Hi, labs that have outgrown their bench mills keep asking us for the next step up: a floor-standing planetary ball mill for pilot batches of brittle powder, dry or wet with water. I expect to sell about 60 a year, and the build cost has to stay under €20,000. We're a small welding and turning shop. Dies and moulds don't pay at that number, and two fitters put each machine together by hand.

Each run should take at least 35 litres of jar room and 50 kg of balls and powder, with balls up to 30 mm. Recipes come over from the bench mills, so each jar must make two turns backward on the table for every turn of the table, with at least 7 g at the jar's centre. A full jar may weigh 40 kg at most, and its bottom should never have to be lifted higher than 1 m. Some sites have a hoist overhead. Runs last up to eight hours, and rests within a run are fine. Bearings should last 20,000 hours at full speed and load, and spilt slurry mustn't get into the drive.

It gets 1600 x 1050 mm of floor and 1300 mm of height with the lid shut, handles and fittings included, and 900 kg at most with empty jars. The floor can take M12 anchors. The supply is 208 to 240 V three-phase behind a 32 A fuse. Nobody may be able to reach the jars while they move, but operators want to see them running. The lid must lift with one hand, at 50 N or less.

## Design

## What a full run does to the rotor

I size each jar for 14 kg of balls and powder, 56 kg a run. Beside the brief's 12.5 kg that leaves 1.5 kg for water; loads and bearing life with more must still be worked out. With its jar, lid, holder, clamp, shaft and gear, a full station is about 63 kg.

The table turns at 197 rpm, or 20.6 rad/s. At an orbit radius of 195 mm that gives 20.6² x 0.195 = 83 m/s², or 8.4 g. Three load cases follow:

- **Full station:** 63 kg x 83 m/s² = 5.2 kN outward, at the jar's mid-height.
- **Misloading:** two full jars side by side, opposite two empty ones, leave 1.41 x 14 kg x 83 = 1.6 kN turning with the table, 678 mm above the floor. That tips with 1.1 kN m. The machine's weight resists with 800 x 9.81 x 0.345 = 2.7 kN m, and four M12 anchors stop it walking. With the two empty jars left out it is 1.41 x 32 x 83 = 3.7 kN and 2.5 kN m, too close: the anchors' hold must be worked out.
- **Drive:** 5.5 kW at 1450 rpm is 36 N m. Geared down 6.63 times it is 240 N m; I use 245.

The fuse sets the motor. With 0.83 for motor and inverter and a power factor of 0.75, 5.5 kW draws about 25 A at 208 V. The next size, 7.5 kW, would draw 33 A.

## Jars, gears and motor: the layouts weighed

| Choice | Taken | Turned down | Why it loses |
|---|---|---|---|
| Jars | four of 9.8 l | two of 17.5 l | 25 kg of charge plus about 26 kg of jar and lid is 51 kg; the limit is 40 |
| Backward spin | fixed sun gear, an idler to each jar | fixed internal ring | a ratio of 2 at this orbit needs planet gears of 390 mm on centres 276 apart |
| | | a belt to each jar | four belts at four levels round one fixed pulley, each to be tensioned |
| Motor | upright beside the mill | under the table | 465 of motor plus 138 of gears lifts the holders' rims from 902 to 1077 |
| Reduction | three V-belts | gear reducer | a dearer bought part, against the cost aim |

The clamp beams set the orbit. They sweep circles of 270 on centres 276 apart, which leaves 6. With idlers in line between sun and planets the orbit would be 252, so they stand 30 degrees to the side. Sun, idlers and planets have 72, 30 and 36 teeth of module 3. The pitch line runs at 20.6 x 0.108 = 2.2 m/s, slow enough for hobbed and hardened teeth in grease. Leaving out tooth grinding serves the cost aim.

The inverter stops at 45 Hz: 1305 rpm x 95/630 = 197 rpm.

## Holding a heavy jar from below

Each planet shaft runs in two taper roller bearings 32212, back to back, so their load centres lie about 110 apart. The jar's pull acts 225 above the upper one, which carries 5.2 x (225 + 110)/110 = 16 kN before tooth forces. The shaft is 60 across; under its collar it sees 5200 x 222/21,200 = 54 MPa.

A spacer between the cones sets their play. It is ground to suit each pair of bearings, which costs fitting time but needs no adjustment later.

The holder sits on a keyed taper of 6 degrees and is pulled down by a bolt, so it cannot rock. Hub and floor are one casting, which keeps welds away from the hub, where the moment is highest.

## Slurry above, grease below

The gear case rises 14 above the chamber floor, into a greased groove under the table. The gaps are 2 above the wall and 3 on either side. A hand hole in the case, behind a hatch in the rear skirt, gives access to the gears and the bearings' grease nipples.

## Closing four jars by hand

Bolted lids would mean dozens of fasteners a run. Instead one beam a jar tilts into slots in the holder, and one M20 screw presses the lid on a flat gasket. I estimate 5 to 9 kN from 120 to 210 N on the bar. At 9 kN the beam sees 9000 x 251/4 over 4500 mm³, or 125 MPa. A lock nut keeps the screw from shaking loose.

Closed at 20 degrees and heated to 100, a wet jar reaches about 1.26 bar above the air outside. That pushes at the lid with 42,300 mm² x 0.126 = 5.3 kN, more than the weakest clamping. So each lid has a relief valve set to 0.5 bar, where the push is 2.1 kN. It stands beside the beam, and its knob lets a gloved hand vent the jar before the clamp is slackened. The passage below it is only 6 wide, to keep larger balls out. Slurry and smaller balls can still block it, and then neither the valve nor its knob vents the jar. It must be rinsed clear before each wet run; whether it stays clear through one is to be tested.

The jar's inner corner has a radius of 15, so a 30 mm ball sweeps it clean.

## A hood that locks shut, and stays open

The hood covers the upper front, the slope and most of the roof, and swings 110 degrees, clear of a hoist's chain over the front jar. Two gas springs of 350 N carry most of it. A spring-locked guard switch holds it until the motor stands still, and a polycarbonate window shows the jars.

Two fans draw air past the jars. At about 500 m³/h, 4 kW warms it by 4000/(0.139 x 1.2 x 1005) = 24 K.

## Pieces, materials and processes at 60 a year

| Pieces | Material | Process | What it asks of the shape |
|---|---|---|---|
| Legs, rails, hood rail | S235 | saw, drill, tap, weld | stock sections, square ends |
| Deck, base top, skirts | S235 | laser, tap, weld, powder coat | flat; thickness enough for threads |
| Gear case | S235, 6 mm | laser, roll, weld | openings cut flat, one seam |
| Mounting tray | S235, 5 mm | laser, fold, tap | holes clear of bends |
| Shells, hood skin, covers | DC01, 2 mm | laser, fold where needed, powder coat | one bend radius |
| Main housing, planet blocks, motor pulley | cast iron | turn from bar; grind bearing seats | plain steps |
| Shafts, pins | 42CrMo4 | turn, mill keyways, grind | shoulders at each seat |
| Gears | 42CrMo4 | turn, hob, harden, grind bores | room for the hob |
| Turntable | S355 | plasma cut, face both sides, drill, mill | stock for facing |
| Spacers, grease tube | S355 | turn; grind the spacers | chamfered ends |
| Holder floor and wall | cast steel; S355 | cast and turn; roll, weld, turn, mill | draft on the hub; slots cut last |
| Clamp beam, screw, plate | C45 | mill or turn, zinc plate | relief behind threads |
| Jars and lids | stainless 304 | turn, drill, tap, weld, polish | seam above the corner |
| Pads, gaskets | NBR, silicone | knife-cut | flat stock |

No press die or mould is needed; the only pattern is for the holder floor.

## Bought in

Motor, inverter, switchgear, safety relay, guard lock, display, fans, bearings, seals, belts, the 630 pulley, relief valves, hinges, gas springs, handle and glazing strip.

## Order of assembly

1. Weld and coat the frame with deck, gear case and skirts.
2. Build the main bearing with sun gear and shaft, lower it on the deck and bolt it from below.
3. Fit planet units and idlers to the table. Lower it while turning the idlers into mesh through the hand hole, then screw it to the shaft. At about 120 kg with its units, it needs a hoist beside the two fitters.
4. Fit pulleys, motor and belts; tension with the jack screw; close guard and hatch.
5. Bolt on the holders and screw the relief valves into the lids, then set in and clamp the empty jars.
6. Fit the chamber with its hood, then the cabinet, and wire it.
7. Test earth and interlock, and run empty at half speed.

## Check against the brief

| Target | Verdict |
|---|---|
| 35 l, 50 kg a run | met: 39 l; sized for 56 kg |
| Balls to 30 mm | met: corner radius 15 |
| Two backward turns | met: 72/36 = 2 |
| 7 g | 8.4 g at 45 Hz by the gearing; not shown that 5.5 kW turns four full jars that fast: the charge's power must be worked out and measured |
| Full jar 40 kg, lifted to 1 m | met: 32 kg with 1.5 kg of water, 8 kg below the limit, over a rim at 902 mm |
| Eight-hour runs | to be tested; full jars get hot and need rests |
| 20,000 h bearings | to be tested; planet bearings estimated at 25,000 h, main and idler bearings not yet worked out |
| Slurry kept out | to be tested |
| 1600 x 1050 x 1300 mm | met: 1400 x 918 x 1175 with handle, gland and hinges |
| 900 kg | met: about 800 kg |
| 32 A supply | met: about 25 A |
| No reach to moving jars, but a view | view met: window. Reach not shown: the lock's relay watches the motor, so torn belts or the outside key release can free the hood over moving jars; the table needs its own standstill sensor, the release a seal |
| Lid 50 N | to be tested; estimated 36 N |
| €20,000 | not costed, parts and hours to be priced before release; served by belts, a catalogue pulley, unground teeth and no dies |

Trade-offs I accept:

- The table has no lock; one hand holds the jar while the other clamps it.
- New belts go in from below, under a bolted-down machine, and their take-up is only 40.
- The motor's terminal box sits half in its well, so it is wired before the motor goes in.

Misloading stays an open hazard: there is no unbalance switch, so operators must weigh opposite jars. One that stops the drive must be added.

I don't accept that the hood can be opened on hot jars: a wet charge can build up steam and scald whoever slackens the clamp before venting the jar, or with its valve blocked. The hood must stay locked while the jars are hot, and that need is missed: the model has no temperature sensing. Still to be worked out are where to read the jars' heat, since the holders hide all but two strips of their walls and polished steel misleads an infrared sensor, how cool they must be, and how the signal holds the lock. Before release both the relief valves and this locking must be proved on a hot, wet run.

design.py (build123d, millimetres) builds the pieces and their assembly, and ends with product, the parts list, where each made piece names the folder of its shop programs. Its other words: bodies: what moves as one, the first standing still; joins: how the copies of a body hold; joints: a tree, each at 0 in the pose drawn; stops: copies that meet at the end of a range; loops: pins that close a linkage; couples: gears, screws, belts and cables; followers: pushed along until they touch; cables: drawn only; order: each copy with the way it comes from, and how far; show: about six seconds of the product at work; yearly: how many are made in a year; spec: the ratings, loads, sizes and flows of such a product. Part 1 of 3:

FILE: design.py
"""Floor-standing planetary ball mill: four jars of 10 litres, 5.5 kW."""
import math

from build123d import *


# ---------------------------------------------------------------- enclosure
WIDTH, DEPTH, HEIGHT = 1400, 850, 1160
BASE_H, CABINET_W, SLOPE = 420, 490, 50
CHAMBER_W = WIDTH - CABINET_W
CABINET_X, MILL_X = (CABINET_W - WIDTH) / 2, (WIDTH - CHAMBER_W) / 2
CABINET_KNEE, CABINET_H, CHAMBER_KNEE = 770, 1065, 940
SHEET, STIFF, PLATE, THICK = 2, 3, 6, 15  # stock thicknesses
LEG_H, LEG_FOOT, LEG_ROOT = 115, 100, 125
HOOD_W, HOOD_LOW, HOOD_GAP, HINGE_Y = 850, 670, 3, 150
HINGE_L, HINGE_PITCH, HINGE_RISE, LEAF_W, LEAF_T = 65, 610, 8, 30, 6
HINGE_SCREWS = (36, 20)  # apart, and from the pin
WINDOW_W, WINDOW_H, WINDOW_R, RIM = 290, 175, 32, 14
RIM_LAP, PANE_T = 5, 4
HANDLE_L, HANDLE_HOLES, HANDLE_Z = 120, 94, 684
PANEL_W, PANEL_H, PANEL_X, PANEL_UP, PANEL_LAP = 256, 332, -25, 183, 18
PANEL_SCREWS = [(i * (PANEL_W / 2 - 8), j * (PANEL_H / 2 - 8)) for i in (-1, 1) for j in (-1, 0, 1)]
DISPLAY_W, DISPLAY_H, DISPLAY_Y, BUTTON_X, BUTTON_Y = 140, 124, 80, 48, -72
DISPLAY_SCREWS = [(i * 63, j * 50) for i in (-1, 1) for j in (-1, 1)]

# Frame inside the skirts
TUBE, RAIL_H, WALL, FOOT, ANCHOR, DECK_Z = 60, 100, 5, 95, 30, 250
INNER_W, INNER_D = WIDTH - 2 * STIFF, DEPTH - 2 * STIFF
LEG_X, LEG_Y = (INNER_W - TUBE) / 2, (INNER_D - TUBE) / 2
RAIL_Z = DECK_Z - THICK - RAIL_H
GUARD_XS, MOTOR_WELL, WELL_SHIFT, BELT_WINDOW = (100, 550), (420, 460), 30, (180, 290)
CASE_BORE, KERB, LABYRINTH_W, LABYRINTH_H, LABYRINTH_GAP = 560, 14, 12, 8, 2  # the gear case rises through the floor into a groove under the table
CASE_H, LABYRINTH_D = BASE_H + KERB - DECK_Z, CASE_BORE + PLATE
HAND_TURN, HAND_ARC, HAND_HOLE, HAND_R, HAND_COVER_ARC, HAND_LAP = 135, 32, (25, 146), 10, 40, 10  # hand hole in the gear case
HAND_SCREWS = [(side * (HAND_ARC + HAND_COVER_ARC) / 4, z) for side in (-1, 1) for z in (45, 125)]  # angle and height
HATCH_W, HATCH_H, HATCH_LAP, HATCH_AT = 820, 150, 16, (-200, 332)  # in the rear skirt: to motor bolts, jack screw, belts and gear case
HATCH_SCREWS = [(i * (HATCH_W - HATCH_LAP) / 6, j * (HATCH_H - HATCH_LAP) / 2) for i in (-3, -1, 1, 3) for j in (-1, 1)]
FLOOR_GLANDS = [(-160, -340), (-160, 340)]  # for the lock, and for the chamber's fans

# Inside of cabinet and chamber
FLANGE, CABINET_SCREWS, CHAMBER_SCREWS = 35, 300, 740
FLANGE_Y = DEPTH / 2 - 20
COVER_W, COVER_H, COVER_Z, COVER_LAP, CLINCH_HOLE = 440, 460, 770, 20, 5.4
FAN, CHAMBER_FAN = (120, 38, 105, 4), (180, 60, 153, 5)  # frame, depth, pitch of the holes, screw
FANS_AT, CHAMBER_FANS_AT, VENT = [(90, 110), (-40, 110)], [(345, 1020), (-345, 1020)], (150, 6)
COVER_SCREWS = [(i * (COVER_W / 2 - 9), j * (COVER_H / 2 - 9)) for i in (-1, 1) for j in (-1, 0, 1)]
GLAND_AT = (150, 485)
TRAY_W, TRAY_H, TRAY_LEG, TRAY_AT = 300, 520, 35, (240, 760)
INVERTER_AT, BREAKER_AT, CONTACTOR_AT, EARTH_BAR_AT = (55, 110), (-85, 130), (-85, -50), (60, -80)
CONTROL_AT, RELAY_AT, SUPPLY_AT = (-10, -185), (45, -185), (112, -185)
INVERTER_SCREWS = [(i * 60, j * 122) for i in (-1, 1) for j in (-1, 1)]
BREAKER_SCREWS, UNIT_SCREWS, EARTH_BAR_SCREWS = [(0, -58), (0, 58)], [(0, -50), (0, 50)], [(-56, 0), (56, 0)]
ANGLE, ANGLE_HOLE, POST, RIB_H, LINING = 40, 25, 40, 45, 10
LINING_Z, LINING_H, SIDE_LINING_W, REAR_LINING_W = BASE_H + 40, 550, 280, 490
INSIDE_X = CHAMBER_W / 2 - SHEET
RIB_X, HEEL_Y, HEEL_DROP = INSIDE_X - POST, (-80, 150), 85  # the heel from the hinge pin
BUFFER_AT, SILL_Z, SEAM = (385, 16), HOOD_LOW - HOOD_GAP, Plane.XZ.offset(-HINGE_Y - HOOD_GAP / 2)
HINGE_AT = Vector(0, HINGE_Y, HEIGHT + HINGE_RISE)
STRUT_TOP, STRUT_FOOT = Vector(0, 110, 1100), Vector(0, 100, 855)
STRUT_SHUT, HOOD_SWING = (STRUT_TOP - STRUT_FOOT).length, 110  # open, the hood clears a hoist's chain over the front jar
LOCK_AT, LOCK_L, LOCK_W, LOCK_SCREWS, TONGUE_SCREWS = Vector(0, -345, 935), 120, 40, [(50, 0), (105, 0)], [(-50, 0), (-34, 0)]
RELEASE_AT, RELEASE_D = (18, 0), 12  # the lock's auxiliary release is turned with a key from outside, above the cabinet's slope
LOCK_PLANE = Plane(origin=LOCK_AT, x_dir=Vector(1, 0, 0).cross(LOCK_AT - HINGE_AT), z_dir=(1, 0, 0))  # x is the way of the shutting hood

# ---------------------------------------------------------------- drive
# The inverter's ceiling is 45 Hz: 197 rpm at the table, 394 at the jars
MOTOR_PULLEY_D, MAIN_PULLEY_D, BELT_SPAN, BELT_Z = 95, 630, 705, 205  # ISO 4183 SPA
BELTS, BELT_PITCH, BELT_DATUM, BELT_RISE, GROOVE_DEPTH, PULLEY_W = 3, 15, 11, 2.75, 11, 50
SMALL_GROOVE, LARGE_GROOVE = 34, 38
MOTOR_X, MOTOR_Z = MILL_X - BELT_SPAN, DECK_Z + THICK
MOTOR_SHAFT, MOTOR_SPIGOT, MOTOR_PCD, MOTOR_FLANGE_T = 38, 230, 265, 14  # IEC 132S B5
MOTOR_PLATE, MOTOR_SLOTS, MOTOR_TRAVEL = (340, 420), (210, 360), 80
JACK_Z, JACK_GAP, JACK_L = 10, 35, 100
MODULE, SUN_TEETH, IDLER_TEETH, PLANET_TEETH, BACKLASH, FACE = 3, 72, 30, 36, 0.2, 30
ORBIT, STATIONS, TABLE_D, TABLE_T = 195, 4, 600, 25
IDLER_ORBIT, IDLER_REACH = MODULE * (SUN_TEETH + IDLER_TEETH) / 2, MODULE * (PLANET_TEETH + IDLER_TEETH) / 2
IDLER_ANGLE = math.degrees(math.acos((ORBIT**2 + IDLER_ORBIT**2 - IDLER_REACH**2) / (2 * ORBIT * IDLER_ORBIT)))
TABLE_Z, GEAR_Z = BASE_H + KERB + LABYRINTH_GAP - LABYRINTH_H, 290
TABLE_TOP = TABLE_Z + TABLE_T
NIPPLE_AT = Vector(MODULE * SUN_TEETH / 2, 0).rotate(Axis.Z, 45)  # its tube presses grease into the sun's tooth gaps
HOUSING_NIPPLE, BLOCK_NIPPLE = (150, 81), (0, -71)  # angle and height; between the cups, reached through the hand hole
NECK, HOUSING_PCD, TABLE_PCD, TABLE_SPIGOT = 140, 172, 100, 60
CUP_D, CONE_D, CONE_SHORT, SEAL_LAND, SEAL_T = 110, 60, 1.75, 80, 10
MAIN_BEARING, PLANET_BEARING, IDLER_BEARING = (23.75, 19), (29.75, 24), (25, 52, 15)  # 30212 and 32212: whole width and the cup's; 6205
LOWER_CUP, UPPER_CUP = 33, 90  # from the deck
LOWER_CONE, UPPER_CONE = LOWER_CUP - MAIN_BEARING[0], UPPER_CUP + MAIN_BEARING[0]
PULLEY_SEAT, PULLEY_HUB, MAIN_KEY_Z, MAIN_KEY = 50, (-82, -18), -49, 50
BLOCK_D, BLOCK_PCD, BLOCK_RIM, BLOCK_FLANGE = 130, 150, 170, 16
STACK, COLLAR_H, SHAFT_FILLET = 115, 13, 1.5  # the cones stand back to back; under a full station they last 25,000 h
COLLAR_Z = TABLE_TOP + BLOCK_FLANGE - COLLAR_H
SPACER_H = STACK - 2 * (PLANET_BEARING[0] - CONE_SHORT)  # each is ground to suit its own pair, measured as pressed in, to leave 0.03 of end play
GEAR_SEAT, GEAR_HUB = 50, COLLAR_Z - STACK - GEAR_Z
KEY_W, KEY_H, KEY_SUNK, KEY_PROUD, KEY_L = 14, 9, 5.5, 3.8, 32  # DIN 6885
KEY_SEAT = KEY_W - 0.04  # P9 in the shaft
TAPER_D, TAPER_L, TAPER_ANGLE, TAPER_DRAW = 66, 48, 6, 3
TAPER = 2 * math.tan(math.radians(TAPER_ANGLE / 2))
PLANET_KEYS = [(GEAR_SEAT, -STACK - 25), (63, COLLAR_H + 26)]  # diameter and height of each keyway
PIN_SPIGOT, PIN_SUNK, PIN_SHOULDER, IDLER_W, IDLER_LIP = 30, 12, GEAR_Z + FACE + 1 - TABLE_Z, 40, 3
WASHER_D, WASHER_T, WEDGE_D, WEDGE_T = 76, 12, 25.4, 3.4
K6, M5, K7, N7, SLIP, EASY = 0.01, 0.02, 0.01, 0.03, 0.03, 0.12  # bearings: shafts k6 or m5, bores K7 or N7; hubs and spigots g6 or e7

# ---------------------------------------------------------------- jar stations
JAR_D, JAR_BORE, JAR_H, JAR_END, JAR_FLOOR_H, LID_D, LID_SPIGOT = 243, 232, 259, 10, 26, 241, 6
GASKET_T, GASKET_SQUEEZE, PAD_T, PAD_HOLE, BALL_D = 3, 0.5, 5, 116, 30
JAR_WALL_H = JAR_H - JAR_FLOOR_H - JAR_END - GASKET_T + GASKET_SQUEEZE
EAR_ARC, EAR_H, GRIP_ARC, GRIP, EAR_R = 50, (-58, 52), 40, (0, 36), 8  # a jar's handle and its hand hole; heights from the top of the lid
BOW_D, BOW_L, BOW_H, BOW_R, BOW_Y = 8, 90, 34, 12, 75  # a lid's handles
VALVE_AT, VALVE_THREAD, VALVE_PITCH, VALVE_TAPPED, VALVE_PASSAGE = (75, -55), 13.16, 1.337, 9, 6  # a lid's relief valve, G1/4, beside the clamp beam
HOLDER_BORE, HOLDER_H, HUB_D, HUB_H, FLOOR_RIM, FLOOR_SPIGOT, PULLER_PITCH = 245, 365, 116, 72, 12, 7, 98
HOLDER_D = HOLDER_BORE + 2 * PLATE
SLOT_TOPS, SLOT_W, SLOT_H, SLOT_R, GAP_W, GAP_LOW, GAP_R = (155, 245, 335), 62, 36, 6, 120, 55, 30
BEAM_L, BEAM_W, BEAM_H, BEAM_GROOVE, BEAM_CATCH = 270, 50, 30, 8, 4
CLAMP_THREAD, CLAMP_PITCH, CLAMP_BAR_Z, BAR_D, BAR_L = 20, 2.5, 114, 12, 240
BAR_FIT = BAR_D + 0.04  # pressed into a reamed hole
PRESS_H, PRESS_POCKET, PRESS_BORE, PRESS_BOSS, KEEPER_Z, NUT_SPAN, NUT_H = 20, 12, 14.3, 35, 6, 140, 20  # the keeper's height is from the screw's tip
HUB_Z = COLLAR_Z + COLLAR_H + TAPER_DRAW
HOLDER_Z = HUB_Z + HUB_H - FLOOR_SPIGOT
JAR_Z = HUB_Z + HUB_H + PAD_T
BEAM_Z = HOLDER_Z + SLOT_TOPS[-1] + BEAM_CATCH - BEAM_H
BEAM_DROP = SLOT_H + 2 * BEAM_CATCH - BEAM_H
CLAMP_Z = JAR_Z + JAR_H + PRESS_H - PRESS_POCKET

# ---------------------------------------------------------------- turned profiles, bottom to top: (diameter, z[, chamfer, or minus a radius])
HOUSING_OUT = [(NECK - SLIP, -THICK, 1), (NECK - SLIP, 0), (200, 0, 1), (200, GEAR_Z - DECK_Z, 1), (NECK - SLIP, GEAR_Z - DECK_Z), (NECK - SLIP, 126, 1)]
CUP_SEAT, CONE_SEAT, IDLER_SEAT = CUP_D - N7, CONE_D + M5, IDLER_BEARING[1] - K7
HOUSING_IN = [(CUP_SEAT, -THICK, 1), (CUP_SEAT, LOWER_CUP), (100, LOWER_CUP), (100, UPPER_CUP), (CUP_SEAT, UPPER_CUP), (CUP_SEAT, 126, 1)]
MAIN_THREAD, MAIN_TOP, MAIN_FLANGE = (-3, 8), TABLE_Z - DECK_Z, 17  # under the flange is room for the split sleeve that drives the upper seal home
MAIN_SHAFT_OUT = [
    (PULLEY_SEAT - SLIP, PULLEY_HUB[0] + 2, 1), (PULLEY_SEAT - SLIP, PULLEY_HUB[1]), (55, PULLEY_HUB[1], 0.5), (55, MAIN_THREAD[0]),
    (CONE_D, MAIN_THREAD[0], 1.5), (CONE_D, MAIN_THREAD[1]), (57, MAIN_THREAD[1]), (57, 12), (CONE_SEAT, 12), (CONE_SEAT, UPPER_CONE),
    (SEAL_LAND, UPPER_CONE, 1), (SEAL_LAND, MAIN_TOP - MAIN_FLANGE, -3), (130, MAIN_TOP - MAIN_FLANGE, 1), (130, MAIN_TOP, 1),
    (TABLE_SPIGOT - SLIP, MAIN_TOP), (TABLE_SPIGOT - SLIP, MAIN_TOP + 15, 1)]
BLOCK_END = BLOCK_FLANGE - STACK - 2 * COLLAR_H
BLOCK_CUPS = (BLOCK_END + COLLAR_H + PLANET_BEARING[0], BLOCK_FLANGE - COLLAR_H - PLANET_BEARING[0])
BLOCK_OUT = [(BLOCK_D - EASY, BLOCK_END, 1), (BLOCK_D - EASY, 0), (BLOCK_RIM, 0, 0.5), (BLOCK_RIM, BLOCK_FLANGE, 0.5)]
BLOCK_IN = [(CUP_SEAT, BLOCK_END, 1), (CUP_SEAT, BLOCK_CUPS[0]), (100, BLOCK_CUPS[0]), (100, BLOCK_CUPS[1]), (CUP_SEAT, BLOCK_CUPS[1]), (CUP_SEAT, BLOCK_FLANGE, 1)]
PLANET_SHAFT_OUT = [(GEAR_SEAT - SLIP, 2 - STACK - GEAR_HUB, 1), (GEAR_SEAT - SLIP, 2 - STACK, -1), (CONE_SEAT, 2 - STACK, 1), (CONE_SEAT, 0, -SHAFT_FILLET),
                    (SEAL_LAND, 0, 0.5), (SEAL_LAND, COLLAR_H, 1), (TAPER_D, COLLAR_H, -SHAFT_FILLET), (TAPER_D - TAPER * TAPER_L, COLLAR_H + TAPER_L)]
TUBE_L, TUBE_THREAD = TABLE_Z - GEAR_Z - FACE - 2, (4, 14)
GREASE_OUT = [(12, -TUBE_L, 0.5), (12, 0), (7.8, 0), (7.8, TUBE_THREAD[0]), (10, TUBE_THREAD[0]), (10, TUBE_THREAD[1], 1)]
GREASE_IN = [(4, -TUBE_L), (4, TUBE_THREAD[1])]
PIN_CLIP = PIN_SHOULDER - 2 * IDLER_BEARING[2]
PIN_OUT = [(25 + K6, PIN_CLIP - 5, 1), (25 + K6, PIN_CLIP - 1.3), (23.9, PIN_CLIP - 1.3), (23.9, PIN_CLIP), (25 + K6, PIN_CLIP),  # groove DIN 471
           (25 + K6, PIN_SHOULDER), (31, PIN_SHOULDER), (31, PIN_SHOULDER + 8), (40, PIN_SHOULDER + 8, 1), (40, 0, 0.5),
           (PIN_SPIGOT - SLIP, 0), (PIN_SPIGOT - SLIP, PIN_SUNK - 1, 1)]
SUN_TIP, IDLER_TIP, PLANET_TIP = (MODULE * (teeth + 2) for teeth in (SUN_TEETH, IDLER_TEETH, PLANET_TEETH))
SUN_OUT, SUN_IN = [(SUN_TIP, 0), (SUN_TIP, FACE)], [(NECK, 0, 1), (NECK, FACE, 1)]
IDLER_CLIP = IDLER_W - IDLER_LIP - 2 * IDLER_BEARING[2]
IDLER_OUT = [(IDLER_TIP, 0), (IDLER_TIP, IDLER_W)]
IDLER_IN = [(IDLER_SEAT, 0, 0.5), (IDLER_SEAT, IDLER_CLIP - 2.15), (55, IDLER_CLIP - 2.15), (55, IDLER_CLIP), (IDLER_SEAT, IDLER_CLIP),  # groove DIN 472
            (IDLER_SEAT, IDLER_W - IDLER_LIP), (46, IDLER_W - IDLER_LIP), (46, IDLER_W)]
PLANET_OUT = [(PLANET_TIP, 0), (PLANET_TIP, FACE), (SEAL_LAND, FACE, -1), (SEAL_LAND, GEAR_HUB, 1.5)]
PLANET_IN = [(GEAR_SEAT, 0, 1), (GEAR_SEAT, GEAR_HUB, 1)]
SPACER_OUT, SPACER_IN = [(72, 0, 0.5), (72, SPACER_H, 0.5)], [(CONE_D + 0.5, 0, 0.5), (CONE_D + 0.5, SPACER_H, 0.5)]
WASHER_OUT, WASHER_IN = [(WASHER_D, 0, 0.5), (WASHER_D, WASHER_T, 0.5)], [(17, 0), (17, WASHER_T)]
PULLEY_H = MOTOR_Z - BELT_Z + PULLEY_W / 2
PULLEY_OUT = [(MOTOR_PULLEY_D + 2 * BELT_RISE, 0, 1), (MOTOR_PULLEY_D + 2 * BELT_RISE, PULLEY_W, 1), (70, PULLEY_W), (70, PULLEY_H, 1)]
PULLEY_IN = [(MOTOR_SHAFT, 0, 1), (MOTOR_SHAFT, PULLEY_H)]
FLOOR_OUT = [(HUB_D - 3, 0), (HUB_D, TAPER_L - 2, -10), (HOLDER_D, HUB_H - FLOOR_RIM), (HOLDER_D, HUB_H - FLOOR_SPIGOT, 2),
             (HOLDER_BORE - EASY, HUB_H - FLOOR_SPIGOT), (HOLDER_BORE - EASY, HUB_H, 1)]
FLOOR_IN = [(TAPER_D - TAPER * TAPER_DRAW, 0, 0.5), (TAPER_D - TAPER * (TAPER_DRAW + TAPER_L), TAPER_L), (WASHER_D + 2, TAPER_L), (WASHER_D + 2, HUB_H, 0.5)]
HOLDER_OUT, HOLDER_IN = [(HOLDER_D, 0, 2), (HOLDER_D, HOLDER_H, 1)], [(HOLDER_BORE, 0, 0.5), (HOLDER_BORE, HOLDER_H, 2)]
JAR_OUT, JAR_IN = [(JAR_D, 0, 2), (JAR_D, JAR_WALL_H, 0.3)], [(JAR_BORE, 0), (JAR_BORE, JAR_WALL_H, 0.3)]
JAR_FLOOR_OUT = [(JAR_D, 0, 1), (JAR_D, JAR_FLOOR_H, 2)]
JAR_FLOOR_IN = [(0, 0), (0, JAR_END), (JAR_BORE, JAR_END, -BALL_D / 2), (JAR_BORE, JAR_FLOOR_H)]  # the largest ball sweeps the corner
LID_OUT = [(JAR_BORE - 1, -LID_SPIGOT, 1), (JAR_BORE - 1, 0), (LID_D, 0, 0.3), (LID_D, JAR_END, 1)]
PRESS_OUT = [(80, 0, 1), (80, 6), (PRESS_BOSS, 9), (PRESS_BOSS, PRESS_H, 1)]
SCREW_TIP, SCREW_NECK, SCREW_THREAD, SCREW_HEAD = 14, 10, (PRESS_POCKET + 2, 96), CLAMP_BAR_Z - 12
KEEPER_GROOVE = (KEEPER_Z - 2.5, KEEPER_Z + 2.5)
SCREW_OUT = [(SCREW_TIP, 0, 1), (SCREW_TIP, KEEPER_GROOVE[0]), (SCREW_NECK, KEEPER_GROOVE[0]), (SCREW_NECK, KEEPER_GROOVE[1]), (SCREW_TIP, KEEPER_GROOVE[1]),
             (SCREW_TIP, SCREW_THREAD[0]), (CLAMP_THREAD, SCREW_THREAD[0], 1.5), (CLAMP_THREAD, SCREW_THREAD[1]),
             (16, SCREW_THREAD[1]), (16, SCREW_HEAD), (32, SCREW_HEAD, 1), (32, CLAMP_BAR_Z + 12, 2)]
BAR_OUT = [(BAR_FIT, 0, 1), (BAR_FIT, BAR_L, 1)]

PITCH = {4: 0.7, 5: 0.8, 6: 1, 10: 1.5, 12: 1.75, 16: 2, 20: 2.5}  # ISO coarse threads
UP, DOWN = (Align.CENTER, Align.CENTER, Align.MIN), (Align.CENTER, Align.CENTER, Align.MAX)
FLIP, OVER, CUT = Rot(180, 0, 0), Rot(0, 180, 0), Mode.SUBTRACT

# ---------------------------------------------------------------- shared features
def contour(outside, inside=None):
    """The closed outline of a turned piece: (radius, z, the arc that leads there, or 0 for a line)."""
    inside = inside or [(0, outside[0][1]), (0, outside[-1][1])]
    corners = [(Vector(d / 2, z), sum(c)) for d, z, *c in outside + inside[::-1]]
    points = []
    for k, (corner, size) in enumerate(corners):
        a, b = ((corners[i % len(corners)][0] - corner).normalized() for i in (k - 1, k + 1))
        back = size if size >= 0 else -size / math.tan(math.radians(a.get_angle(b) / 2))
        arc = math.copysign(size, a.cross(b).Z) if size < 0 else 0
        points += [(corner + a * back, 0), (corner + b * back, arc)] if size else [(corner, 0)]
    return [(p.X, p.Y, arc) for p, arc in points]


def turned(outside, inside=None):
    points = contour(outside, inside)
    with BuildPart() as piece:
        with BuildSketch(Plane.XZ):
            with BuildLine():
                for a, b in zip(points[-1:] + points, points):
                    RadiusArc(a[:2], b[:2], b[2]) if b[2] else Line(a[:2], b[:2])
            make_face()
        revolve(axis=Axis.Z)
    return piece.part

def curved(bore, thick, arc, low, high, corner):
    """A plate that is rolled about z, with its middle toward +x."""
    with BuildPart() as plate:
        with BuildSketch(Plane.XZ.rotated((0, 0, -arc / 2))), Locations((bore / 2, low)):
            Rectangle(thick, high - low, align=Align.MIN)
        revolve(axis=Axis.Z, revolution_arc=arc)
        fillet([e for e in plate.edges().filter_by(GeomType.LINE) if abs(e.tangent_at().Z) < 0.1], corner)
    return plate.part


def radial(d, turn, z):
    """On a cylinder about z; its own z points outward."""
    return Rot(0, 0, turn) * Location((d / 2, 0, z), (0, 90, 0))


def grille(fan):
    """Slots too narrow for a finger, and the fan's screw holes."""
    size, _, pitch, screw = fan
    with BuildSketch() as slots:
        for y in range(15 - size // 2, size // 2 - 14, 10):
            with Locations((0, y)):
                SlotOverall(2 * round(math.sqrt((size / 2 - 4)**2 - y**2)), VENT[1])
        with GridLocations(pitch, pitch, 2, 2):
            Circle((screw + 0.5) / 2)
    return slots.sketch


def ring(bore, outside, high):
    with BuildPart() as piece:
        Cylinder(outside / 2, high, align=UP)
        Hole(bore / 2)
    return piece.part


def blind_thread(d):
    """Tapped two diameters deep below z = 0, and drilled three pitches further."""
    with BuildPart() as hole:
        Cylinder(d / 2, 2 * d, align=DOWN)
        Cylinder((d - PITCH[d]) / 2, 2 * d + 3 * PITCH[d], align=DOWN)
    return hole.part


def shaft_keyway(d, z, length):
    with BuildPart() as keyway:
        with BuildSketch(Plane.YZ.offset(d / 2 - KEY_SUNK)), Locations((0, z)):
            SlotOverall(length, KEY_SEAT, rotation=90)
        extrude(amount=2 * KEY_H)
    return keyway.part


def hub_keyway(width, reach):
    with BuildPart() as keyway:
        Box(reach, width, 200, align=(Align.MIN, Align.CENTER, Align.CENTER))
    return keyway.part


def tooth_gaps(teeth, width):
    """The gaps between involute teeth of 20 degrees; a tooth stands on +x."""
    pitch, angle = MODULE * teeth / 2, math.radians(20)
    base, root, tip = pitch * math.cos(angle), pitch - 1.25 * MODULE, pitch + MODULE + 0.1

    def flank(r):
        lean = math.acos(min(base / r, 1))
        half = (math.pi * MODULE / 2 + BACKLASH) / (2 * pitch) + math.tan(lean) - lean - math.tan(angle) + angle
        return Vector(r * math.cos(half), r * math.sin(half))

    foot = flank(pitch - 0.9 * MODULE)
    with BuildSketch() as gap:
        with BuildLine():
            ThreePointArc(foot, flank(pitch), flank(tip))
            RadiusArc((root, foot.Y - 0.3 * MODULE), foot, 0.45 * MODULE)
            Line((root, 0), (root, foot.Y - 0.3 * MODULE))
            Line(flank(tip), (tip + 1, 0))
            mirror(about=Plane.XZ)
        make_face()
    with BuildPart() as gaps:
        with BuildSketch(), PolarLocations(0, teeth, 180 / teeth):
            add(gap.sketch)
        extrude(amount=width)
    return gaps.part


def v_grooves(datum_d, angle):
    """SPA grooves about z = 0."""
    slope, over = math.tan(math.radians(angle / 2)), BELT_RISE + 1
    low, high = BELT_DATUM / 2 - GROOVE_DEPTH * slope, BELT_DATUM / 2 + over * slope
    with BuildPart() as grooves:
        with BuildSketch(Plane.XZ), Locations((datum_d / 2, 0)), GridLocations(0, BELT_PITCH, 1, BELTS):
            Polygon((-GROOVE_DEPTH, -low), (over, -high), (over, high), (-GROOVE_DEPTH, low), align=None)
        revolve(axis=Axis.Z)
    return grooves.part


def box_tube(wide, high, wall, length):
    with BuildPart() as tube:
        with BuildSketch():
            RectangleRounded(wide, high, 1.5 * wall)
            RectangleRounded(wide - 2 * wall, high - 2 * wall, wall / 2, mode=CUT)
        extrude(amount=length)
    return tube.part


def angle_bar(length, tapped=()):
    """Lies along x with its corner on the axis, one leg toward +y and one up; M6 holes in the level leg."""
    with BuildPart() as bar:
        with BuildSketch(Plane.YZ):
            Polygon((0, 0), (ANGLE, 0), (ANGLE, PLATE), (PLATE, PLATE), (PLATE, ANGLE), (0, ANGLE), align=None)
        extrude(amount=length / 2, both=True)
        for x in tapped:
            with Locations((x, ANGLE_HOLE)):
                Hole(3)
    return bar.part


def corners(knee, top, low=BASE_H):
    """Side view (y, z) of a shell, from its rear lower corner over the top to the front."""
    return [(DEPTH / 2, low), (DEPTH / 2, top), ((top - knee) / math.tan(math.radians(SLOPE)) - DEPTH / 2, top), (-DEPTH / 2, knee), (-DEPTH / 2, low)]


def side_view(points, inset=0):
    with BuildSketch() as view:
        Polygon(*points, align=None)
        if inset:
            offset(amount=-inset, kind=Kind.INTERSECTION)
        fillet(view.vertices(), 2 * SHEET if not inset else SHEET)
    return view.sketch


def shell(knee, top, width, screws):
    """Rear wall, top, slope and front in one folded sheet, with a screw flange at each end."""
    with BuildPart() as folded:
        with BuildSketch(Plane.YZ):
            add(side_view(corners(knee, top)))
            add(side_view(corners(knee, top), SHEET), mode=CUT)
            with Locations((0, BASE_H)):
                Rectangle(DEPTH - 2 * FLANGE, 4 * SHEET, mode=CUT)
        extrude(amount=width / 2, both=True)
        with Locations((0, 0, BASE_H)), GridLocations(screws, 2 * FLANGE_Y, 2, 2):
            Cylinder(3.5, SHEET, align=UP, mode=CUT)
    return folded.part


def side_plate(knee, top):
    with BuildPart() as side:
        with BuildSketch():
            add(side_view(corners(knee, top), SHEET))
            with Locations((0, BASE_H + SHEET)):
                Rectangle(DEPTH - 2 * FLANGE - 1, 2 * SHEET)
        extrude(amount=SHEET)
    return side.part


def on_slope(knee, x, up):
    return Location((x, -DEPTH / 2, knee), (SLOPE, 0, 0)) * Pos(0, up)


PANEL_PLACE = on_slope(CABINET_KNEE, PANEL_X, PANEL_UP)
WINDOW_PLACE = on_slope(CHAMBER_KNEE, 0, (HEIGHT - CHAMBER_KNEE) / math.sin(math.radians(SLOPE)) / 2)
REAR = Plane(origin=(0, DEPTH / 2, 0), x_dir=(-1, 0, 0), z_dir=(0, 1, 0)).location
HINGE_XS = [i * HINGE_PITCH / 2 + j * HINGE_SCREWS[0] / 2 for i in (-1, 1) for j in (-1, 1)]
SHELL_SCREWS = [(x + i * pitch / 2, j * FLANGE_Y) for x, pitch in ((CABINET_X, CABINET_SCREWS), (MILL_X, CHAMBER_SCREWS)) for i in (-1, 1) for j in (-1, 1)]
TRAY_UNITS = {INVERTER_AT: INVERTER_SCREWS, BREAKER_AT: BREAKER_SCREWS, CONTACTOR_AT: UNIT_SCREWS, CONTROL_AT: UNIT_SCREWS,
              RELAY_AT: UNIT_SCREWS, SUPPLY_AT: UNIT_SCREWS, EARTH_BAR_AT: EARTH_BAR_SCREWS}
TRAY_SCREWS = [(x + u, y + v) for (x, y), holes in TRAY_UNITS.items() for u, v in holes]
RAIL_SCREWS = [side * x for side in (-1, 1) for x in GUARD_XS]


# ---------------------------------------------------------------- base
def skirt(length):
    half = [(length / 2 - LEG_ROOT, LEG_H), (length / 2 - LEG_FOOT, 0), (length / 2, 0), (length / 2, BASE_H)]
    with BuildPart() as plate:
        with BuildSketch():
            Polygon(*half, *[(-x, y) for x, y in half[::-1]], align=None)
        extrude(amount=STIFF)
    return plate.part


def make_long_skirt():
    return skirt(WIDTH)


def make_rear_skirt():
    with BuildPart() as plate:
        add(skirt(WIDTH))
        with BuildSketch(), Locations(HATCH_AT):
            RectangleRounded(HATCH_W - 2 * HATCH_LAP, HATCH_H - 2 * HATCH_LAP, 10)
            with Locations(*HATCH_SCREWS):
                Circle(2)  # M4
        extrude(amount=STIFF, mode=CUT)
    return plate.part


def make_hatch_cover():
    with BuildPart() as cover:
        with BuildSketch():
            RectangleRounded(HATCH_W, HATCH_H, 6)
        extrude(amount=SHEET)
        with Locations(*HATCH_SCREWS):
            Hole(4.5 / 2)
    return cover.part


def make_end_skirt():
    return skirt(INNER_D)


def make_foot_plate():
    with BuildPart() as foot:
        Box(FOOT, FOOT, PLATE, align=UP)
        with Locations(((TUBE - FOOT) / 2, (TUBE - FOOT) / 2), (ANCHOR, ANCHOR)):
            Hole(7)  # one vents the leg; by the other the foot is shimmed level and bolted down with an M12 anchor
    return foot.part


def make_leg():
    return box_tube(TUBE, TUBE, WALL, BASE_H - 2 * PLATE)


def rail(length, screws):
    with BuildPart() as tube:
        with Locations(Location((-length / 2, 0, RAIL_H / 2), (0, 90, 0))):
            add(box_tube(RAIL_H, TUBE, WALL, length))
        with Locations(*[(x, 0) for x in screws]):
            Cylinder(2.5, WALL, align=UP, mode=CUT)  # M5, for the belt guard
    return tube.part


def make_long_rail():
    return rail(INNER_W - 2 * TUBE, RAIL_SCREWS)


def make_end_rail():
    return rail(INNER_D - 2 * TUBE, [0])


def between_legs():
    with BuildSketch() as plan:
        Rectangle(INNER_W - 30, INNER_D - 30)
        with GridLocations(2 * LEG_X, 2 * LEG_Y, 2, 2):
            RectangleRounded(TUBE + 30, TUBE + 30, 5, mode=CUT)
    return plan.sketch


def make_deck():
    with BuildPart() as deck:
        with BuildSketch():
            add(between_legs())
            with Locations((MOTOR_X, 0)):
                SlotCenterToCenter(MOTOR_TRAVEL, 120, mode=CUT)
            with Locations((MOTOR_X + MOTOR_PLATE[0] / 2 + JACK_GAP + THICK, -50)):  # room for a spanner on the jack screw, and for a thumb on the belts
                RectangleRounded(*BELT_WINDOW, 10, align=Align.MIN, mode=CUT)
        extrude(amount=THICK)
        with Locations((MILL_X, 0)):
            Hole(NECK / 2 + 0.5)
            with PolarLocations(HOUSING_PCD / 2, 6, 30):
                Hole(13.5 / 2)
        with Locations((MOTOR_X, 0)), GridLocations(*MOTOR_SLOTS, 2, 2):
            Hole(6)  # M12
    return deck.part


GUARD_SCREWS = [(x, side * LEG_Y) for x in GUARD_XS for side in (-1, 1)] + [(LEG_X, 0)]


def make_belt_guard():  # in halves that pass between the legs
    with BuildPart() as guard:
        extrude(between_legs(), SHEET)
        split(bisect_by=Plane.YZ.offset(1))
        with Locations(*GUARD_SCREWS):
            Hole(3)
    return guard.part


def make_base_top():
    with BuildPart() as top:
        with BuildSketch():
            Rectangle(INNER_W, INNER_D)
            with Locations((MOTOR_X + WELL_SHIFT, 0)):
                RectangleRounded(*MOTOR_WELL, 20, mode=CUT)
        extrude(amount=PLATE)
        with Locations((MILL_X, 0)):
            Hole(CASE_BORE / 2 + PLATE + 0.2)
        with Locations(*FLOOR_GLANDS):
            Hole(6)  # M12 x 1.5
        with Locations(*SHELL_SCREWS):
            Hole(3)  # M6
    return top.part


def make_gear_case():
    with BuildPart() as case:
        add(ring(CASE_BORE, CASE_BORE + 2 * PLATE, CASE_H))
        add(curved(CASE_BORE - 2, PLATE + 2, HAND_ARC, *HAND_HOLE, HAND_R), rotation=(0, 0, HAND_TURN), mode=CUT)
        with Locations(*[radial(CASE_BORE + 2 * PLATE, HAND_TURN + turn, z) for turn, z in HAND_SCREWS]):
            Hole(2.5, 2 * PLATE)  # M5
    return case.part


HAND_COVER = (HAND_HOLE[0] - HAND_LAP, HAND_HOLE[1] + HAND_LAP)


def make_case_cover():
    with BuildPart() as cover:
        add(curved(CASE_BORE + 2 * PLATE, SHEET, HAND_COVER_ARC, *HAND_COVER, HAND_R))
        with Locations(*[radial(CASE_BORE + 2 * (PLATE + SHEET), turn, z) for turn, z in HAND_SCREWS]):
            Hole(3, 2 * SHEET)
    return cover.part


def make_tension_lug():
    with BuildPart() as lug:
        Box(50, 26, THICK, align=(Align.CENTER, Align.MIN, Align.MIN))
        with Locations((0, JACK_Z)):
            Hole(5)  # M10
    return lug.part


def make_motor_plate():
    with BuildPart() as plate:
        with BuildSketch():
            RectangleRounded(*MOTOR_PLATE, 10)
            with GridLocations(*MOTOR_SLOTS, 2, 2):
                SlotCenterToCenter(MOTOR_TRAVEL, THICK, mode=CUT)
        extrude(amount=THICK)
        Hole((MOTOR_SPIGOT + 0.5) / 2)  # IEC 132 B5 spigot
        with PolarLocations(MOTOR_PCD / 2, 4, 45):
            Hole(6)  # M12
    return plate.part


# ---------------------------------------------------------------- cabinet
def make_cabinet_shell():
    with BuildPart() as cabinet:
        add(shell(CABINET_KNEE, CABINET_H, CABINET_W, CABINET_SCREWS))
        with BuildSketch(PANEL_PLACE):
            RectangleRounded(PANEL_W - 2 * PANEL_LAP, PANEL_H - 2 * PANEL_LAP, 5)
            with Locations(*PANEL_SCREWS):
                Circle(CLINCH_HOLE / 2)
        extrude(amount=-SHEET, mode=CUT)
        with BuildSketch(REAR):  # service opening and cable entry
            with Locations((0, COVER_Z)):
                RectangleRounded(COVER_W - 2 * COVER_LAP, COVER_H - 2 * COVER_LAP, 10)
                with Locations(*COVER_SCREWS):
                    Circle(CLINCH_HOLE / 2)
            with Locations(GLAND_AT):
                Circle(25.2 / 2)
        extrude(amount=-SHEET, mode=CUT)
    return cabinet.part


def make_cabinet_side():
    return side_plate(CABINET_KNEE, CABINET_H)


def make_control_panel():
    with BuildPart() as panel:
        with BuildSketch():
            RectangleRounded(PANEL_W, PANEL_H, 4)
            with Locations((0, DISPLAY_Y)):
                RectangleRounded(DISPLAY_W - 27, DISPLAY_H - 15, 1, mode=CUT)
        extrude(amount=SHEET)
        with Locations(*PANEL_SCREWS, *[(x, y + DISPLAY_Y) for x, y in DISPLAY_SCREWS]):
            Hole(4.5 / 2)
        with Locations((-BUTTON_X, BUTTON_Y), (BUTTON_X, BUTTON_Y)):
            Hole(22.3 / 2)  # IEC 60947-5-1 button hole
    return panel.part


def make_rear_cover():
    with BuildPart() as cover:
        with BuildSketch():
            RectangleRounded(COVER_W, COVER_H, 6)
            with Locations(*FANS_AT):
                add(grille(FAN), mode=CUT)
            with Locations((0, -130)), GridLocations(170, 10, 2, 12):
                SlotOverall(*VENT, mode=CUT)  # air inlet
        extrude(amount=SHEET)
        with Locations(*COVER_SCREWS):
            Hole(4.5 / 2)
    return cover.part


def make_mounting_tray():
    with BuildPart() as tray:
        with BuildSketch(Plane.YZ) as section:
            Rectangle(TRAY_H, TRAY_LEG, align=(Align.CENTER, Align.MAX))
            fillet(section.vertices().group_by(Axis.Y)[-1], 2 * WALL)
            with Locations((0, -WALL - TRAY_LEG)):
                RectangleRounded(TRAY_H - 2 * WALL, 2 * TRAY_LEG, WALL, mode=CUT)
        extrude(amount=TRAY_W / 2, both=True)
        with Locations(*TRAY_SCREWS):
            Hole(2.5)  # M5
    return tray.part


# ---------------------------------------------------------------- chamber and hood
def make_chamber_back():  # butt-welded to the front on the hinge line and ground flush
    with BuildPart() as back:
        add(shell(CHAMBER_KNEE, HEIGHT, CHAMBER_W, CHAMBER_SCREWS))
        split(bisect_by=SEAM, keep=Keep.BOTTOM)
        with Locations(*[(x, HINGE_Y + HINGE_SCREWS[1], HEIGHT) for x in HINGE_XS]):
            Hole(3.3, SHEET)
        with BuildSketch(REAR):  # air enters low, and two fans draw the jars' heat out above
            with Locations((0, 600)), GridLocations(720, 12, 2, 24):
                SlotOverall(*VENT)
            with Locations(*CHAMBER_FANS_AT):
                add(grille(CHAMBER_FAN))
        extrude(amount=-SHEET, mode=CUT)
    return back.part


def make_chamber_front():
    with BuildPart() as front:
        add(shell(CHAMBER_KNEE, HEIGHT, CHAMBER_W, CHAMBER_SCREWS))
        split(bisect_by=SEAM, keep=Keep.TOP)
        with Locations((0, 0, HOOD_LOW - HOOD_GAP)):
            Box(HOOD_W + 2 * HOOD_GAP, DEPTH, HEIGHT, align=UP, mode=CUT)
    return front.part


def make_chamber_side():
    return side_plate(CHAMBER_KNEE, HEIGHT)


def make_lock_side():  # the chamber's left wall
    with BuildPart() as side:
        add(make_chamber_side())
        with Locations(tuple(LOCK_PLANE.from_local_coords(RELEASE_AT))[1:]):
            Hole(RELEASE_D / 2)
    return side.part


def make_cross_rail():  # one is the sill, the other stops the open hood
    return angle_bar(2 * INSIDE_X)


def make_hinge_rail():
    return angle_bar(2 * INSIDE_X, HINGE_XS)


def make_hood_rail():
    return angle_bar(2 * RIB_X, HINGE_XS)


def make_lock_pad():
    with BuildPart() as pad:
        with Locations((LOCK_L / 2, 0)):
            Box(LOCK_L, LOCK_W + 10, PLATE, align=UP)
        with Locations(*LOCK_SCREWS):
            Hole(2.5)  # M5
        with Locations(RELEASE_AT):
            Hole(RELEASE_D / 2)
    return pad.part


def make_strut_post():  # the stud's nut is reached through the open top
    with BuildPart() as post:
        add(box_tube(POST, POST, WALL, STRUT_FOOT.Z - BASE_H + POST / 2))
        with Locations(Location((POST / 2, 0, STRUT_FOOT.Z - BASE_H), (0, 90, 0))):
            Hole(3.25, WALL)
    return post.part


def lining(width):
    with BuildPart() as mat:
        Box(width, LINING_H, LINING, align=(Align.CENTER, Align.MIN, Align.MIN))
    return mat.part


def make_rear_lining():
    return lining(REAR_LINING_W)


def make_side_lining():
    return lining(SIDE_LINING_W)


HOOD_CORNERS, HOOD_LIP = corners(CHAMBER_KNEE, HEIGHT, HOOD_LOW), 28
RIB_SCREWS = [tuple(LOCK_PLANE.from_local_coords(point))[1:] for point in TONGUE_SCREWS]


def make_hood_skin():
    with BuildPart() as hood:
        with BuildSketch(Plane.YZ):
            add(side_view(HOOD_CORNERS))
            add(side_view(HOOD_CORNERS, SHEET), mode=CUT)
            with Locations((HINGE_Y - HOOD_GAP / 2, 0)):
                Rectangle(DEPTH, 2 * HEIGHT, align=Align.MIN, mode=CUT)
            with Locations((HOOD_LIP - DEPTH / 2, 0)):
                Rectangle(DEPTH, HOOD_LOW + 2 * SHEET, align=Align.MIN, mode=CUT)
        extrude(amount=HOOD_W / 2, both=True)
        with BuildSketch(WINDOW_PLACE):
            add(window(RIM_LAP))
        extrude(amount=-SHEET, mode=CUT)
        with Locations(*[(x, HINGE_Y - HINGE_SCREWS[1], HEIGHT) for x in HINGE_XS]):
            Hole(3.3, SHEET)
        with Locations(Location((0, -DEPTH / 2, HANDLE_Z), (90, 0, 0))), GridLocations(HANDLE_HOLES, 0, 2, 1):
            Hole(3.3, SHEET)
    return hood.part


def make_hood_rib():
    with BuildPart() as rib:
        with BuildSketch():
            add(side_view(HOOD_CORNERS, SHEET))
            add(side_view(corners(CHAMBER_KNEE, HEIGHT), SHEET + RIB_H), mode=CUT)
            with Locations((HINGE_Y - WALL, 0)):
                Rectangle(DEPTH, 2 * HEIGHT, align=Align.MIN, mode=CUT)
            with Locations((HINGE_AT.Y + HEEL_Y[0], HINGE_AT.Z - HEEL_DROP)):  # the heel that stops the open hood
                Rectangle(HEEL_Y[1] - HEEL_Y[0], HEEL_DROP - HINGE_RISE - SHEET - RIB_H, align=Align.MIN)
            with Locations((STRUT_TOP.Y, STRUT_TOP.Z)):
                Circle(3.25, mode=CUT)
            with Locations(*RIB_SCREWS):
                Circle(2.5, mode=CUT)  # M5, for the lock's tongue
        extrude(amount=WALL)
    return rib.part


def window(inset):
    with BuildSketch() as outline:
        RectangleRounded(WINDOW_W - 2 * inset, WINDOW_H - 2 * inset, WINDOW_R - inset)
    return outline.sketch


def make_window_pane():
    with BuildPart() as pane:
        extrude(window(RIM - RIM_LAP), PANE_T / 2, both=True)
    return pane.part

# ---------------------------------------------------------------- drive
def make_main_housing():
    with BuildPart() as housing:
        add(turned(HOUSING_OUT, HOUSING_IN))
        with Locations((0, 0, GEAR_Z - DECK_Z)), PolarLocations(HOUSING_PCD / 2, 6):
            add(blind_thread(10), mode=CUT)
        with PolarLocations(HOUSING_PCD / 2, 6, 30), Locations(FLIP):
            add(blind_thread(12), mode=CUT)
        with Locations(radial(NECK, *HOUSING_NIPPLE)):
            Hole(5, NECK / 4)  # M10
    return housing.part

def make_main_shaft():
    with BuildPart() as shaft:
        add(turned(MAIN_SHAFT_OUT))
        add(shaft_keyway(PULLEY_SEAT, MAIN_KEY_Z, MAIN_KEY), mode=CUT)
        with Locations(Pos(0, 0, MAIN_SHAFT_OUT[0][1]) * FLIP):
            add(blind_thread(16), mode=CUT)
        with PolarLocations(TABLE_PCD / 2, 6):
            Hole(6)  # M12
    return shaft.part


def make_sun_gear():
    with BuildPart() as gear:
        add(turned(SUN_OUT, SUN_IN))
        add(tooth_gaps(SUN_TEETH, FACE), mode=CUT)
        with PolarLocations(HOUSING_PCD / 2, 6):
            Hole(5.5)
    return gear.part


def make_idler_gear():
    with BuildPart() as gear:
        add(turned(IDLER_OUT, IDLER_IN))
        add(tooth_gaps(IDLER_TEETH, IDLER_W), mode=CUT)
    return gear.part


def make_planet_gear():
    with BuildPart() as gear:
        add(turned(PLANET_OUT, PLANET_IN))
        add(tooth_gaps(PLANET_TEETH, FACE), mode=CUT)
        add(hub_keyway(KEY_W, GEAR_SEAT / 2 + KEY_PROUD), mode=CUT)
    return gear.part


def make_turntable():  # faced on both sides, so that blocks, pins and shaft stand square
    with BuildPart() as table:
        Cylinder(TABLE_D / 2, TABLE_T, align=UP)
        Hole(TABLE_SPIGOT / 2)
        add(ring(LABYRINTH_D - LABYRINTH_W, LABYRINTH_D + LABYRINTH_W, LABYRINTH_H), mode=CUT)  # packed with grease
        with PolarLocations(TABLE_PCD / 2, 6):
            Hole(13.5 / 2)
        with PolarLocations(ORBIT, STATIONS):
            Hole(BLOCK_D / 2)
            with PolarLocations(BLOCK_PCD / 2, 4, 45):
                Hole(5)  # M10
        with Locations(NIPPLE_AT):
            Hole(5)  # M10
        with PolarLocations(IDLER_ORBIT, STATIONS, IDLER_ANGLE), Locations(FLIP):
            CounterBoreHole(13.5 / 2, PIN_SPIGOT / 2, PIN_SUNK)
    return table.part


def make_idler_pin():
    with BuildPart() as pin:
        add(turned(PIN_OUT))
        with Locations((0, 0, PIN_OUT[-1][1])):
            add(blind_thread(12), mode=CUT)
    return pin.part


def make_planet_block():
    with BuildPart() as block:
        add(turned(BLOCK_OUT, BLOCK_IN))
        with PolarLocations(BLOCK_PCD / 2, 4, 45):
            Hole(5.5)
        with Locations(radial(BLOCK_D, *BLOCK_NIPPLE)):
            Hole(5, BLOCK_D / 4)  # M10
    return block.part


def make_grease_tube():
    return turned(GREASE_OUT, GREASE_IN)


def make_planet_shaft():
    with BuildPart() as shaft:
        add(turned(PLANET_SHAFT_OUT))
        for d, z in PLANET_KEYS:
            add(shaft_keyway(d, z, KEY_L), mode=CUT)
        with Locations(Pos(0, 0, PLANET_SHAFT_OUT[0][1]) * FLIP, Pos(0, 0, PLANET_SHAFT_OUT[-1][1])):
            add(blind_thread(16), mode=CUT)
    return shaft.part


def make_bearing_spacer():
    return turned(SPACER_OUT, SPACER_IN)


def make_end_washer():
    return turned(WASHER_OUT, WASHER_IN)


MOTOR_KEY, KEY_PLAY = 10, 0.12  # DIN 6885; the pulley slides over the motor's key, and the end bolt clamps it to the shoulder
MOTOR_KEYWAY = (MOTOR_KEY + KEY_PLAY, MOTOR_SHAFT / 2 + 3.3)


def make_motor_pulley():
    with BuildPart() as pulley:
        add(turned(PULLEY_OUT, PULLEY_IN))
        with Locations((0, 0, PULLEY_W / 2)):
            add(v_grooves(MOTOR_PULLEY_D, SMALL_GROOVE), mode=CUT)
        add(hub_keyway(*MOTOR_KEYWAY), mode=CUT)
    return pulley.part


# ---------------------------------------------------------------- holders, jars and clamps
HUB_KEYWAY = (KEY_W, PLANET_KEYS[1][0] / 2 + KEY_PROUD)


def make_holder_floor():  # hub and floor are one casting, so that no weld lies where the station's moment turns
    with BuildPart() as floor:
        add(turned(FLOOR_OUT, FLOOR_IN))
        add(hub_keyway(*HUB_KEYWAY), mode=CUT)
        with Locations((0, 0, HUB_H)), GridLocations(0, PULLER_PITCH, 1, 2):
            add(blind_thread(10), mode=CUT)  # for the puller that draws it off the taper
    return floor.part


def make_holder_wall():  # welded as a whole, turned ring; slots and gaps are milled afterwards
    with BuildPart() as wall:
        add(turned(HOLDER_OUT, HOLDER_IN))
        with BuildSketch(Plane.YZ), Locations(*[(0, top - SLOT_H / 2) for top in SLOT_TOPS]):
            RectangleRounded(SLOT_W, SLOT_H, SLOT_R)
        extrude(amount=HOLDER_D, both=True, mode=CUT)
        with BuildSketch(Plane.XZ), Locations((0, GAP_LOW)):  # the jar's handles stand in these gaps
            RectangleRounded(GAP_W, HOLDER_H, GAP_R, align=(Align.CENTER, Align.MIN))
        extrude(amount=HOLDER_D, both=True, mode=CUT)
    return wall.part


def make_jar_pad():
    return ring(PAD_HOLE, JAR_D, PAD_T)


def make_jar_wall():
    return turned(JAR_OUT, JAR_IN)


def make_jar_floor():  # butt-welded right through to the wall; the seam is ground flush and polished
    return turned(JAR_FLOOR_OUT, JAR_FLOOR_IN)


def make_jar_handle():  # for a hand, or a hoist's hook
    with BuildPart() as ear:
        add(curved(JAR_D, PLATE, EAR_ARC, *EAR_H, EAR_R))
        add(curved(JAR_D - 2, PLATE + 2, GRIP_ARC, *GRIP, EAR_R), mode=CUT)
    return ear.part


def make_jar_lid():
    with BuildPart() as lid:
        add(turned(LID_OUT))
        with Locations((*VALVE_AT, JAR_END)):
            CounterBoreHole(VALVE_PASSAGE / 2, 11.8 / 2, VALVE_TAPPED + 4)  # the passage keeps larger balls out of the valve
            Hole(VALVE_THREAD / 2, VALVE_TAPPED)
    return lid.part


def make_lid_handle():
    with BuildPart() as bow:
        with BuildLine(Plane.XZ):
            FilletPolyline((-BOW_L / 2, 0), (-BOW_L / 2, BOW_H), (BOW_L / 2, BOW_H), (BOW_L / 2, 0), radius=BOW_R)
        with BuildSketch(), Locations((-BOW_L / 2, 0)):
            Circle(BOW_D / 2)
        sweep()
    return bow.part


def make_jar_gasket():
    return ring(JAR_BORE, LID_D, GASKET_T)


def make_clamp_beam():
    with BuildPart() as beam:
        with BuildSketch():
            Rectangle(BEAM_L, BEAM_W)
            Circle(BEAM_L / 2, mode=Mode.INTERSECT)
        extrude(amount=BEAM_H)
        with BuildSketch(Plane.XZ):  # the grooves catch the holder's wall, slack or tight, and their flanks of 45 degrees centre the beam
            with Locations(*[Location(((HOLDER_BORE + PLATE) / 2, z), turn) for z, turn in ((0, 0), (BEAM_H, 180))]):
                Trapezoid(BEAM_GROOVE + 2 * BEAM_CATCH, BEAM_CATCH, 45, align=(Align.CENTER, Align.MIN))
        revolve(axis=Axis.Z, mode=CUT)
        Hole(CLAMP_THREAD / 2)
    return beam.part


def make_clamp_screw():
    with BuildPart() as screw:
        add(turned(SCREW_OUT))
        with Locations(Location((0, 0, CLAMP_BAR_Z), (0, 90, 0))):
            Hole(BAR_D / 2)
    return screw.part


def make_tommy_bar():
    return turned(BAR_OUT)


def make_lock_nut():
    with BuildPart() as nut:
        with BuildSketch() as plan:
            Circle(21)
            SlotOverall(NUT_SPAN, NUT_H)
            fillet([v for v in plan.vertices() if abs(v.X) < 21], 12)
        extrude(amount=NUT_H)
        Hole(CLAMP_THREAD / 2)
    return nut.part


KEEPER = radial(PRESS_BOSS, 90, PRESS_H - PRESS_POCKET + KEEPER_Z)


def make_pressure_plate():  # swivels on the screw's tip; the keeper's end runs in the tip's groove
    with BuildPart() as plate:
        add(turned(PRESS_OUT))
        with Locations((0, 0, PRESS_H)):
            Hole(PRESS_BORE / 2, PRESS_POCKET)
        with Locations(KEEPER):
            Hole(2, PRESS_BOSS / 2)  # M4
    return plate.part


# ---------------------------------------------------------------- bought: fasteners and drive parts
def hexagon(flats, high, bore=0):
    with BuildPart() as piece:
        with BuildSketch():
            RegularPolygon(flats / 2, 6, major_radius=False)
        extrude(amount=high)
        if bore:
            Hole(bore / 2)
    return piece.part


def make_screw(name):
    """An ISO screw by its name; the face that bears lies on z = 0."""
    kind, size = name.split(" M")
    d, length = map(int, size.split("x"))
    with BuildPart() as screw:
        Cylinder(d / 2, length, align=DOWN)
        if kind == "ISO4017":
            add(hexagon(*{10: (16, 6.4), 12: (18, 7.5), 16: (24, 10)}[d]))
            return screw.part
        if kind == "ISO4762":
            Cylinder({4: 7, 5: 8.5, 10: 16, 12: 18}[d] / 2, d, align=UP)
        elif kind == "ISO7380":
            Cylinder({4: 7.6, 5: 9.5, 6: 10.5}[d] / 2, 0.55 * d, align=UP)
            fillet(screw.edges().sort_by(Axis.Z)[-1], 0.45 * d)
        else:
            Cone(d / 2, 1.12 * d, 0.62 * d, align=DOWN)
        with BuildSketch(screw.faces().sort_by(Axis.Z)[-1]):
            RegularPolygon((0.4 if kind == "ISO4762" else 0.3) * d, 6, major_radius=False)
        extrude(amount=-0.4 * d, mode=CUT)
    return screw.part


def make_flange_bolt(d):
    flats, high, flange = {5: (8, 5.4, 11.8), 6: (10, 6.6, 14.2)}[d]
    with BuildPart() as bolt:
        add(turned([(d, -10), (d, 0), (flange, 0), (flange, 1), (flats - 1, 2)]))
        add(hexagon(flats, high))
    return bolt.part


def make_nylon_nut(d):
    flats, high = {4: (7, 3.2), 5: (8, 4.4), 6: (10, 5.2)}[d]
    with BuildPart() as nut:
        add(hexagon(flats, high, d))
        add(ring(d, flats - 0.6, high + 1.8))
    return nut.part


def make_clinch_nut():
    return turned([(CLINCH_HOLE, -0.9), (CLINCH_HOLE, 0), (7.9, 0), (7.9, 2)], [(4, -0.9), (4, 2)])


def make_inner_ring(bore, outside, wide):
    shoulder = bore + 0.32 * (outside - bore)
    return turned([(shoulder, 0), (shoulder, wide)], [(bore, 0, 0.6), (bore, wide, 0.6)])
